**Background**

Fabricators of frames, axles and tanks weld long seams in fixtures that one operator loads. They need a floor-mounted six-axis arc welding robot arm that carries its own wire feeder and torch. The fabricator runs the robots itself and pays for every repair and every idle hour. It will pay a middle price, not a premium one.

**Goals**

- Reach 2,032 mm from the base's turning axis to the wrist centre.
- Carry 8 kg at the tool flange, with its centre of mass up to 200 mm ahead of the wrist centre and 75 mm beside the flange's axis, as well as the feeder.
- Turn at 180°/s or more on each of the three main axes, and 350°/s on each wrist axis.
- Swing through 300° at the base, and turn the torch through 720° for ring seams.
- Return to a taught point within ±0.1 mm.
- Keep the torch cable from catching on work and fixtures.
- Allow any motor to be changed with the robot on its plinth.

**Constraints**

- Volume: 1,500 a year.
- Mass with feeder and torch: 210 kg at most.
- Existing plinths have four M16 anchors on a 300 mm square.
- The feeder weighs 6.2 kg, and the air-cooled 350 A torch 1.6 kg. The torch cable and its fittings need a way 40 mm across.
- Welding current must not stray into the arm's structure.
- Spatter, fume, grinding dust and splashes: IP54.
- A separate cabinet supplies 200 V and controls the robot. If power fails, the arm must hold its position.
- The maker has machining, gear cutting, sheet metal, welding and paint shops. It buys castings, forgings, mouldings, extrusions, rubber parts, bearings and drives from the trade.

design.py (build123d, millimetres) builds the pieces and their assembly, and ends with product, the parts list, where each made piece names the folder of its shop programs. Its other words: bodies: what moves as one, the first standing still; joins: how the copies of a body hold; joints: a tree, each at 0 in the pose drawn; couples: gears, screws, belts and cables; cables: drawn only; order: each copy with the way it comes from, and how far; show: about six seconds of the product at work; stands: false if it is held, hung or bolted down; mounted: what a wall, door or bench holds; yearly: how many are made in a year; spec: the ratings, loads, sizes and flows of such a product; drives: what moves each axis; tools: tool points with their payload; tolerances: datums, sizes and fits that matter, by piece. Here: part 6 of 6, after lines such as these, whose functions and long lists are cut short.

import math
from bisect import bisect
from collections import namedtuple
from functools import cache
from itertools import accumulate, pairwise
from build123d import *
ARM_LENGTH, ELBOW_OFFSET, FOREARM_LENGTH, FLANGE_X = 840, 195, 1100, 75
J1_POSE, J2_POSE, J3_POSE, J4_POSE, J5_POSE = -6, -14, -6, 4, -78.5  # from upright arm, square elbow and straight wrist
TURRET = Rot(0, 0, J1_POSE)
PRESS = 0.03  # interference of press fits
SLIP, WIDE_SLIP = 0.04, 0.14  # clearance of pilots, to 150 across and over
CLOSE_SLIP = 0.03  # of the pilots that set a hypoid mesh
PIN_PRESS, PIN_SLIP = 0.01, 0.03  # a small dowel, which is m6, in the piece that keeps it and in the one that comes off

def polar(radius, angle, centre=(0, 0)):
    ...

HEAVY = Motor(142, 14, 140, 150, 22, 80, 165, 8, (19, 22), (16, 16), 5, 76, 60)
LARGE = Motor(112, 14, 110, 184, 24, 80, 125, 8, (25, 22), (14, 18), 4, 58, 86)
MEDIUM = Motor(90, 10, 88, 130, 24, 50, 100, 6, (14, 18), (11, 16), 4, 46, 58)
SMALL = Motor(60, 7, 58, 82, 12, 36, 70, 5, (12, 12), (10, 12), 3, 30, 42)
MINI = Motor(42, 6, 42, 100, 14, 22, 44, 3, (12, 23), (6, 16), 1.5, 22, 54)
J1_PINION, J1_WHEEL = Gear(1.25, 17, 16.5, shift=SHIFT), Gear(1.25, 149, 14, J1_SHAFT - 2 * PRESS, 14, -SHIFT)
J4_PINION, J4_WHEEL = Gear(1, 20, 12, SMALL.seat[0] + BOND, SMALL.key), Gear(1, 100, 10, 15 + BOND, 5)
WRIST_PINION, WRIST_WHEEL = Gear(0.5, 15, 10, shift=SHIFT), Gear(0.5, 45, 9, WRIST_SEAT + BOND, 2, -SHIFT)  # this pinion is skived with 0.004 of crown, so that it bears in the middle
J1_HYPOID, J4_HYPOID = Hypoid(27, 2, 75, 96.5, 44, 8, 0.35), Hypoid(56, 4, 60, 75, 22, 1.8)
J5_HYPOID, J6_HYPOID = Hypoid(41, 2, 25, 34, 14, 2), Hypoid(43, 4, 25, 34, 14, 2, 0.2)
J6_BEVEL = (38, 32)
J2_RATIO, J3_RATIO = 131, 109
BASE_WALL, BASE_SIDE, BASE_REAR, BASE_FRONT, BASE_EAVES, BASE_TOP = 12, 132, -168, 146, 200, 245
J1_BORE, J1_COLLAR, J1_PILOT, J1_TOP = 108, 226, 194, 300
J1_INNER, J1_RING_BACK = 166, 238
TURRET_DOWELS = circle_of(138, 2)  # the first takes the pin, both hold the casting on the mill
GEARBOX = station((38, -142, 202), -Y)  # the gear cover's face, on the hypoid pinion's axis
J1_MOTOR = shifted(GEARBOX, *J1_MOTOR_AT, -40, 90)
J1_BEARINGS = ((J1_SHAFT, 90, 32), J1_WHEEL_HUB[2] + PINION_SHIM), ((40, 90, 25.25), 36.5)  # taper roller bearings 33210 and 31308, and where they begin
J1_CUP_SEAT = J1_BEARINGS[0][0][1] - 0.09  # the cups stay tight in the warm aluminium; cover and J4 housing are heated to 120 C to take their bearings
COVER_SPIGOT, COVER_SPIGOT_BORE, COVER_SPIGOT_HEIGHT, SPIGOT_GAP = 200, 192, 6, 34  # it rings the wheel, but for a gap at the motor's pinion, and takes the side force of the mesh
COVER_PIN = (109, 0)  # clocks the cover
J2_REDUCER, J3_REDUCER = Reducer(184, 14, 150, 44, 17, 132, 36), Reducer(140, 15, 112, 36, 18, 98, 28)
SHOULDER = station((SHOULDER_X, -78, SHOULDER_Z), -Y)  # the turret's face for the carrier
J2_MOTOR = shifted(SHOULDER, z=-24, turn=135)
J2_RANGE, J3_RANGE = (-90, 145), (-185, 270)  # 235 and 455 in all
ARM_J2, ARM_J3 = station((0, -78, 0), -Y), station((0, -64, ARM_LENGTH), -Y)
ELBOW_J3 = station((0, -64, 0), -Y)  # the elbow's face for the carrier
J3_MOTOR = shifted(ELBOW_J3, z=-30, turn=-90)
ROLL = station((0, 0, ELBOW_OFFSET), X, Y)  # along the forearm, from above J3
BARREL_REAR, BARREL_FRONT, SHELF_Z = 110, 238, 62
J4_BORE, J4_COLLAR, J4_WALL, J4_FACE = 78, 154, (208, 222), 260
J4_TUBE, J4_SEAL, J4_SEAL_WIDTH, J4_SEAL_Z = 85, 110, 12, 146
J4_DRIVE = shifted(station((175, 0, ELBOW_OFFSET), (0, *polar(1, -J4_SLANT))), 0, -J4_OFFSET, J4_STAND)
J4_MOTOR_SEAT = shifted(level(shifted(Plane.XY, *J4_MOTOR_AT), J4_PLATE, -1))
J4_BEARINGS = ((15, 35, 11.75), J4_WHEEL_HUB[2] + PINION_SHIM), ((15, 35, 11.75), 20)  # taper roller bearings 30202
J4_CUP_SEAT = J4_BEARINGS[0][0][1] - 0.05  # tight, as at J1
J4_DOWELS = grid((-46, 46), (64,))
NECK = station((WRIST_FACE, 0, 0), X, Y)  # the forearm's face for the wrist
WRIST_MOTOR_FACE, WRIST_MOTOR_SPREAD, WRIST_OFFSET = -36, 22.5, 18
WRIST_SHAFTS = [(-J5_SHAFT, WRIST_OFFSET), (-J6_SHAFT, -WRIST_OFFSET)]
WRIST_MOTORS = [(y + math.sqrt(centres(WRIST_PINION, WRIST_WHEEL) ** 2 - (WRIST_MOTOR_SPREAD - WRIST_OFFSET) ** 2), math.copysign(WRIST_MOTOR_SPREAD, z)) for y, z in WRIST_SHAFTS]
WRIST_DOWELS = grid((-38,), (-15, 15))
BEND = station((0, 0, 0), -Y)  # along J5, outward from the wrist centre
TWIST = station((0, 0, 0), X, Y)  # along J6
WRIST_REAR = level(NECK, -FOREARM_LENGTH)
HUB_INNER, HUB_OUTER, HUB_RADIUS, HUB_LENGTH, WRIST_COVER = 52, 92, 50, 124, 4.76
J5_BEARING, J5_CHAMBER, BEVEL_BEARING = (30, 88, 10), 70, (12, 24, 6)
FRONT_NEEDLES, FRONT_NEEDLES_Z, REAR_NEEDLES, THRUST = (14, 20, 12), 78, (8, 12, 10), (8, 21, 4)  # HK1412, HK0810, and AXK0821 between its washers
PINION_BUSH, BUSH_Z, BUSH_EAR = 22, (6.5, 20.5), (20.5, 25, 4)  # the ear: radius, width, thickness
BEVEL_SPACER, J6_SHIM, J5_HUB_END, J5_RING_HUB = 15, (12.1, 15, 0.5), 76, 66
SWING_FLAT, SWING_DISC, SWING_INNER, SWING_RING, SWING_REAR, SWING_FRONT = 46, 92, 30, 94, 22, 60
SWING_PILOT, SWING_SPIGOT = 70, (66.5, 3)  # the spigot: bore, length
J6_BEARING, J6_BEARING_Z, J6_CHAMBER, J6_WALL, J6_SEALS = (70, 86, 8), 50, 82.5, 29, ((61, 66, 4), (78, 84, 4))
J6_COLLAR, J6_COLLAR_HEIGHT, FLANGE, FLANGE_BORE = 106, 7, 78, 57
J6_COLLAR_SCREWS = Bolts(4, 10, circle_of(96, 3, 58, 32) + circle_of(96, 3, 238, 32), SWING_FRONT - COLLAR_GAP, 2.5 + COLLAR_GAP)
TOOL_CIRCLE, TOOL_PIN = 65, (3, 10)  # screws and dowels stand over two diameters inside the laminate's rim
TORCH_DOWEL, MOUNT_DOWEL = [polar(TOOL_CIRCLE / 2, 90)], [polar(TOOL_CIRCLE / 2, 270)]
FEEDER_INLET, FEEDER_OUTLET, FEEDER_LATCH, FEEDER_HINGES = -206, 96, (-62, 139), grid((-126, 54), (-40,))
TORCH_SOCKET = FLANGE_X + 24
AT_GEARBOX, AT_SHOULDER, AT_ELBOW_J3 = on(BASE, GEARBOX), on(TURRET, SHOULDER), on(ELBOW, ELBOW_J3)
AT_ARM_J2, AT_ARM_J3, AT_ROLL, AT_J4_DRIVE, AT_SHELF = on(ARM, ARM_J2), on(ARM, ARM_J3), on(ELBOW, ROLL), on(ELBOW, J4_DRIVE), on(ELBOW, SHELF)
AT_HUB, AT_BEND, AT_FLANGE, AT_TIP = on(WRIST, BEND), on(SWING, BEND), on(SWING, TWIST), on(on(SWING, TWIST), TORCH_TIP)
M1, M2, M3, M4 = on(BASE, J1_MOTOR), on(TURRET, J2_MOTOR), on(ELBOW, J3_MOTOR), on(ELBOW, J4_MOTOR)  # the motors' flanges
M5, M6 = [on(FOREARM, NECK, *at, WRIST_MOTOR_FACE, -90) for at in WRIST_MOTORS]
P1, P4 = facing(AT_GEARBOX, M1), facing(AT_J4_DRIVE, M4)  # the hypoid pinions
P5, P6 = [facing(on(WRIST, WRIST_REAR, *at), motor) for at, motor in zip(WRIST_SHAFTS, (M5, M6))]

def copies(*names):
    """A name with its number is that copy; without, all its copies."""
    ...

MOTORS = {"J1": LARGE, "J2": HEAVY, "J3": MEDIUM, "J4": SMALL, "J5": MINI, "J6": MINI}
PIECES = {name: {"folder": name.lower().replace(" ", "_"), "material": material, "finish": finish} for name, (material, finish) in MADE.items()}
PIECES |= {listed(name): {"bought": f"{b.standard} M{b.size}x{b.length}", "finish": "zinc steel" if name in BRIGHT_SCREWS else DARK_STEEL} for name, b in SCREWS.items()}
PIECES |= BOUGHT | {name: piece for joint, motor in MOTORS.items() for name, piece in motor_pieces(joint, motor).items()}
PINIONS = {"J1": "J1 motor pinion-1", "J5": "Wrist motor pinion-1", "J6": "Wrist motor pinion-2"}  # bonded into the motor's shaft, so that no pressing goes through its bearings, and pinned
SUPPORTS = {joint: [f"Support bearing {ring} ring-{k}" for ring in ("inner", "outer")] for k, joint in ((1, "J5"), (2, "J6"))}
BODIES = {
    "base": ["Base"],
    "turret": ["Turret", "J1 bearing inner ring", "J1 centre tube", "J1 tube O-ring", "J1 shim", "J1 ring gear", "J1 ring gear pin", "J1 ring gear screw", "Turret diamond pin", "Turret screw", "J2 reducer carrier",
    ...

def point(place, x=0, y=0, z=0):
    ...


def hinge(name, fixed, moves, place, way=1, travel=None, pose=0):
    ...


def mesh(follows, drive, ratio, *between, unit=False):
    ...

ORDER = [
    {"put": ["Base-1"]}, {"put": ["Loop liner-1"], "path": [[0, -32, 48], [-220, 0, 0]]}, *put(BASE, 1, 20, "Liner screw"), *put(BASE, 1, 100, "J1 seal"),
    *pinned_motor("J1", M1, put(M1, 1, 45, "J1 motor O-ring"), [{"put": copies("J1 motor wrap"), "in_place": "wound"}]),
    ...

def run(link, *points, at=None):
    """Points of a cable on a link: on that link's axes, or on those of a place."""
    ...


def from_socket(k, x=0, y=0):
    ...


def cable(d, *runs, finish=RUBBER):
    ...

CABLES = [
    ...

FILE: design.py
    cable(22, run("elbow", (FEEDER_OUTLET, 0, ELBOW_OFFSET), (200, 0, ELBOW_OFFSET)),
          run("forearm", *[(260 + 50 * k, *polar(min(16, 6 + 5 * k), 60 * k - 270)) for k in range(13)], (940, -3, 10), (1030, 0, 18), (1081, 0, -1)),
          run("wrist", (29, 0, -3)), run("flange", (60, 0, 0), (TORCH_SOCKET, 0, 0))),  # torch cable; it lies in a loose coil in the pipe, which draws out as the wrist straightens and twists
    cable(10, run("elbow", (FEEDER_INLET, 0, ELBOW_OFFSET), (-280, 0, 193), (-366, 0, 166), (-491, 5, 81), (-591, 10, -55)),
          run("turret", (-737, 15, 972), (-703, 20, 794), (-576, 25, 643), (-362, 30, 549), (-158, 30, 480), (-60, 24, 440), (-24, 24, 380), (-14, 26, 310)),
          run("base", (-18, 39, 156), (-60, 52, 112), (-120, 64, 84)), from_socket(3), finish="#4fb53a plastic"),  # wire conduit
    cable(13, run("elbow", (FEEDER_INLET, 0, ELBOW_OFFSET), (-280, 0, 193), (-366, 0, 166)))]  # its sleeve against kinks


def drawing(at, face, register, *features):
    """Datum A is a point on the face that seats, B one on the register; both on the station at."""
    return {"general": "ISO 2768-mK", "datums": [list(at.from_local_coords(p)) for p in (face, register)], "features": [f for some in features for f in some]}


def seats(at, z, d, points=((0, 0),), position=0.03):
    return [{"at": list(at.from_local_coords((*p, z))), "d": d, "size": "H7", "position": position} for p in points]


def lands(at, *points, place=0.03):
    return [{"at": list(at.from_local_coords(p)), "place": place} for p in points]


TOLERANCES = {
    "Base": drawing(GEARBOX, (0, COVER_SPIGOT / 2 + 5, 0), (0, COVER_SPIGOT / 2, -3), seats(GEARBOX, -3, COVER_SPIGOT, position=0.05), seats(GEARBOX, -4, 6 - PIN_PRESS, [COVER_PIN]),
                    seats(Plane.XY, BASE_TOP - 3, J1_PILOT, position=0.08), seats(J1_MOTOR, 2, LARGE.pilot, position=0.05)),
    "Gear cover": drawing(Plane.XY, (0, COVER_SPIGOT / 2 + 5, 0), (0, COVER_SPIGOT / 2, -3), seats(Plane.XY, 4, 6 + PIN_SLIP, [COVER_PIN]),
                          *[seats(Plane.XY, z + 7, J1_CUP_SEAT) for _, z in J1_BEARINGS], [{"at": [0, (COVER_SPIGOT - CLOSE_SLIP) / 2, -3], "size": "h7"}]),
    "Turret": drawing(Plane.XY, (0, J1_BORE / 2 + 4, J1_TOP), (J1_INNER / 2, 0, J1_TOP - 1.5), seats(Plane.XY, J1_TOP + 6, 8 + PIN_SLIP, TURRET_DOWELS[:1]),
                      seats(SHOULDER, 2, J2_REDUCER.carrier, position=0.08), seats(J2_MOTOR, 2, HEAVY.pilot, position=0.08)),
    "Lower arm": drawing(ARM_J2, (0, J2_REDUCER.body / 2 + 3, J2_REDUCER.reach), (J2_REDUCER.body / 2, 0, J2_REDUCER.reach + 6),
                         seats(ARM_J3, J3_REDUCER.reach + 6, J3_REDUCER.body, position=0.12), lands(ARM_J3, (0, J3_REDUCER.body / 2 + 3, J3_REDUCER.reach), place=0.1)),
    "Elbow housing": drawing(J4_DRIVE, (40, 80, 0), (J4_DOWELS[0][0] + 2.5, J4_DOWELS[0][1], -4), seats(J4_DRIVE, -4, 5 - PIN_PRESS, J4_DOWELS, 0.035),
                             seats(ROLL, BARREL_FRONT - 8, J4_COLLAR, position=0.08), seats(ELBOW_J3, 2, J3_REDUCER.carrier, position=0.08), seats(J3_MOTOR, 2, MEDIUM.pilot, position=0.08)),
    "J4 housing": drawing(Plane.XY, (40, 80, 0), (J4_CUP_SEAT / 2, 0, 5), seats(Plane.XY, 3, 5 + PIN_SLIP, J4_DOWELS),
                          *[seats(Plane.XY, z + 4, J4_CUP_SEAT) for _, z in J4_BEARINGS], seats(J4_MOTOR_SEAT, 2, SMALL.pilot)),
    "Forearm": drawing(NECK, (-50, 42, 0), (*polar(MINI.pilot / 2, 180, WRIST_MOTORS[0]), WRIST_MOTOR_FACE + 2), seats(NECK, -3, 5 - PIN_PRESS, WRIST_DOWELS),
                       seats(NECK, WRIST_MOTOR_FACE + 2, MINI.pilot, WRIST_MOTORS), seats(TWIST, J4_FACE + 2, J4_TUBE, position=0.15)),
    "Wrist body": drawing(WRIST_REAR, (-50, 42, 0), (WRIST_DOWELS[0][0] + 2.5, WRIST_DOWELS[0][1], 3), seats(WRIST_REAR, 3, 5 + PIN_SLIP, WRIST_DOWELS),
                          seats(WRIST_REAR, BUSH_Z[1] - 4, PINION_BUSH, WRIST_SHAFTS), seats(WRIST_REAR, FRONT_NEEDLES_Z + 6, FRONT_NEEDLES[1] - PRESS, WRIST_SHAFTS),
                          seats(BEND, HUB_INNER + 5, J5_BEARING[1], position=0.05)),
    "J5 hub": drawing(Plane.XY, (0, SWING_DISC / 2 - 2, SWING_FLAT), (J5_BEARING[0] / 2, 0, HUB_INNER + 5),
                      *[seats(Plane.XY, z, BEVEL_BEARING[1]) for z in (SWING_FLAT + 3, J5_HUB_END - 3)],
                      lands(Plane.XY, (0, 25, HUB_INNER), *[(0, BEVEL_BEARING[1] / 2 - 0.7, z) for z in (SWING_FLAT + BEVEL_BEARING[2], J5_HUB_END - BEVEL_BEARING[2])], place=0.02)),
    "Bevel spacer": drawing(Plane.XY, (0, BEVEL_SPACER / 2 - 0.6, SWING_FLAT + BEVEL_BEARING[2]), (BEVEL_BEARING[0] / 2 + SLIP, 0, SWING_FLAT + 12),
                            lands(Plane.XY, (0, BEVEL_SPACER / 2 - 0.6, J5_HUB_END - BEVEL_BEARING[2] - J6_SHIM[2]), place=0.02)),
    "Swing housing": drawing(BEND, (SWING_FRONT - 10, 0, SWING_FLAT), (SWING_PILOT / 2, 0, SWING_FLAT - 2), seats(TWIST, J6_BEARING_Z + 4, J6_BEARING[1], position=0.04),
                             lands(TWIST, (0, J6_CHAMBER / 2 + 1, J6_BEARING_Z), (0, J6_BEARING[1] / 2 + 2, J6_COLLAR_SCREWS.face))),
    "J6 collar": drawing(Plane.XY, (0, 41, J6_BEARING_Z + J6_BEARING[2]), (J6_BEARING[1] / 2, 0, SWING_FRONT - 1), lands(Plane.XY, (0, J6_BEARING[1] / 2 + 2, SWING_FRONT), place=0.02)),
    "Tool flange": drawing(Plane.XY, (0, J6_BEARING[0] / 2 + 2, J6_BEARING_Z + J6_BEARING[2]), (J6_BEARING[0] / 2, 0, J6_BEARING_Z + 4),
                           seats(Plane.XY, FLANGE_X - 3, TOOL_PIN[0] - PIN_PRESS, TORCH_DOWEL), lands(Plane.XY, (FLANGE / 2 - 5, 0, FLANGE_X), place=0.02))}


def move(angles, seconds, welding=False):
    return {"move": dict(zip(MOTORS, angles)), "seconds": seconds, "steady": welding}


WRIST_STAGE = WRIST_WHEEL.teeth / WRIST_PINION.teeth
product = {
    "name": "Six-axis arc welding robot",
    "yearly": 1500,
    "pieces": PIECES,
    "bodies": {name: copies(*names) for name, names in BODIES.items()},
    # Glue is retaining compound, on the buffer rubber cement, and on the motor's wrap the tape's own adhesive.
    # Seals, end cap and the rings of the small ball bearings are drawn at the sizes of their seats, without their interference
    # Flange sealant closes the metal faces of the gear chambers: covers, cap, J4 housing and motor, wrist flange, collar, and the bolted bearings
    # A non-setting sealant closes the forearm's fixed joints: the seat of the cable pipe, the back plate, the pipe bush with its screws, and the loom grommet
    "joins": [[*copies(a), *copies(b), how] for a, b, how in (
        ("J1 seal", "Base", "press"), ("J4 seal", "J4 seal carrier", "press"), ("J6 rear seal", "Swing housing", "press"), ("J6 front seal", "J6 collar", "press"),
        ("J4 end cap", "J4 housing", "press"), ("Core plug-1", "Lower arm", "press"), ("Core plug-2", "Lower arm", "press"), ("Loom grommet", "Elbow housing", "press"),
        ("J4 motor pinion", "J4 motor rotor", "glue"), *[(part, f"{joint} motor rotor", how) for joint, pinion in PINIONS.items() for part, how in ((pinion, "glue"), (f"{joint} motor pin", "press"))],
        *[(inner, f"{joint} motor rotor", "glue") for joint, (inner, _) in SUPPORTS.items()],
        ("J1 motor wrap", "J1 motor case", "glue"), *[(plug, "Harness breakout", "press") for plug in copies("Loom plug", "Encoder plug")],
        ("J1 centre tube", "J1 bearing inner ring", "press"), ("J1 tube O-ring", "J1 centre tube", "press"), *[(tie, "Cable pipe", "tie") for tie in copies("Loom tie")],
        *[(f"{end} needle bearing-{k}", seat, "press") for k in (1, 2) for end, seat in (("Rear", f"Pinion bush-{k}"), ("Front", "Wrist body"))],
        ("J4 carrier O-ring", "J4 seal carrier", "press"), ("Pipe O-ring", "Pipe bush", "press"), ("J2 buffer", "J2 stop pin", "glue"), ("J1 wheel", "J1 hypoid pinion", "press"),
        *[(f"{joint} {end} bearing cup", seat, "press") for joint, seat in (("J1", "Gear cover"), ("J4", "J4 housing")) for end in ("inner", "outer")],
        ("J4 wheel", "J4 hypoid pinion", "glue"), ("Wrist wheel-1", "J5 hypoid pinion", "glue"), ("Wrist wheel-2", "J6 hypoid pinion", "glue"), ("J6 bevel ring", "Tool flange", "press"))]
    + [[dowel, *copies(seat), "press"] for name, seat in (("J1 bearing pin", "Base"), ("Gear cover diamond pin", "Base"), ("Turret diamond pin", "J1 bearing inner ring"), ("J1 ring gear pin", "J1 bearing inner ring"),
                                                       ("J4 housing dowel", "Elbow housing"), ("Wrist dowel", "Forearm"), ("Torch dowel-1", "Tool flange"), ("Torch dowel-2", "Insulating disc"),
                                                       ("J2 stop pin", "Lower arm"), ("Pipe pin", "Forearm")) for dowel in copies(name)],
    # The controller holds J3 between -90 and 240, short of the shoulder, and narrows it further near base and floor. With torch and welding line fitted it narrows J5,
    # and stops J3 at 220, where the harness still clears the lower arm on its way into the elbow's clamp.
    # Between J1 15 and 110 it stops J2 at -75, so that the lower cable clamp passes the gear cover. The ranges here are those of the bare robot, one axis at a time
    "joints": [
        hinge("J1", "base", "turret", TURRET, 1, (-170, 170), J1_POSE), hinge("J2", "turret", "lower arm", AT_SHOULDER, -1, J2_RANGE, J2_POSE),
        hinge("J3", "lower arm", "elbow", AT_ELBOW_J3, 1, J3_RANGE, J3_POSE), hinge("J4", "elbow", "forearm", AT_ROLL, 1, (-190, 190), J4_POSE),
        hinge("J5", "forearm", "wrist", AT_HUB, 1, (-180, 180), J5_POSE), hinge("J6", "wrist", "flange", AT_FLANGE, 1, (-450, 450)),
        *[hinge(name, link, name, place) for name, link, place in (
            ("J1 pinion", "base", P1), ("J1 rotor", "base", M1), ("J2 rotor", "turret", M2), ("J3 rotor", "elbow", M3), ("J4 pinion", "elbow", P4), ("J4 rotor", "elbow", M4),
            ("J5 pinion", "forearm", P5), ("J5 rotor", "forearm", M5), ("J6 bevel", "wrist", AT_BEND), ("J6 pinion", "forearm", P6), ("J6 rotor", "forearm", M6))]],
    # The hypoid and bevel pairs are bought as lapped sets, and run in this robot's housings and bearings. The bevel pair is drawn to its pitch cones
    # The J6 ring gear lies on the J5 axis, so the J6 pinion and rotor also turn when J5 does; the controller allows for it
    "couples": [
        mesh("J1 pinion", "J1", -J1_HYPOID.teeth / J1_HYPOID.starts, "J1 hypoid pinion", "J1 ring gear", unit=True),
        mesh("J1 rotor", "J1 pinion", -J1_WHEEL.teeth / J1_PINION.teeth, "J1 motor pinion", "J1 wheel"),
        mesh("J2 rotor", "J2", J2_RATIO, "J2 input gear", "J2 reducer case", unit=True),
        mesh("J3 rotor", "J3", J3_RATIO, "J3 input gear", "J3 reducer case", unit=True),
        mesh("J4 pinion", "J4", -J4_HYPOID.teeth / J4_HYPOID.starts, "J4 hypoid pinion", "J4 ring gear", unit=True),
        mesh("J4 rotor", "J4 pinion", J4_WHEEL.teeth / J4_PINION.teeth, "J4 motor pinion", "J4 wheel"),
        mesh("J5 pinion", "J5", -J5_HYPOID.teeth / J5_HYPOID.starts, "J5 hypoid pinion", "J5 ring gear", unit=True),
        mesh("J5 rotor", "J5 pinion", -WRIST_STAGE, "Wrist motor pinion-1", "Wrist wheel-1"),
        mesh("J6 bevel", "J6", -J6_BEVEL[0] / J6_BEVEL[1], "J6 bevel pinion", "J6 bevel ring", unit=True),
        mesh("J6 pinion", "J6 bevel", J6_HYPOID.teeth / J6_HYPOID.starts, "J6 hypoid pinion", "J6 ring gear", unit=True),
        mesh("J6 rotor", "J6 pinion", -WRIST_STAGE, "Wrist motor pinion-2", "Wrist wheel-2")],
    # Motor torque times ratio and efficiency; the controller holds J2 and J3 to the ratings of their reducers, and J6 to half of what the bearings of its cross shaft bear at rest.
    "drives": [{"joint": joint, "by": copies(f"{joint} motor stator", f"{joint} motor rotor"), "rated": rated, "peak": peak, "speed": speed, "brake": True, **({"with": "J5"} if joint == "J6" else {})}
               for joint, rated, peak, speed in (("J1", 720, 2000, 210), ("J2", 900, 2250, 210), ("J3", 343, 857, 265), ("J4", 68, 170, 400), ("J5", 24, 65, 420), ("J6", 9, 15, 720))],
    "tools": [{"on": "Tool flange-1", "at": point(AT_FLANGE, z=FLANGE_X), "payload_kg": 8}],
    "tolerances": TOLERANCES,
    "cables": CABLES,
    "order": ORDER,
    "show": [move((-8, 20, -12, -24, 30, -5), 1),
             *[move(angles, 0.7, True) for angles in ((6, 17, -14, -28, 25, 10), (20, 20, -11, -31, 19, 24), (33, 27, -3, -31, 13, 35))],
             move((60, 52, 33, -4, -0.5, 230), 0.9),
             move((60, 52, 33, -4, -0.5, -230), 1.4, True),
             move((0, 0, 0, 0, 0, 0), 1.2)],
    "stands": False,
    "mounted": ["Base-1"],
    "spec": {"grams": 188000, "volts": 200, "watts": 1000, "ip": 54},  # 180 kg, and 8 kg of feeder and torch; cables and lubricant, about 11 kg of it, are not counted with the pieces
}
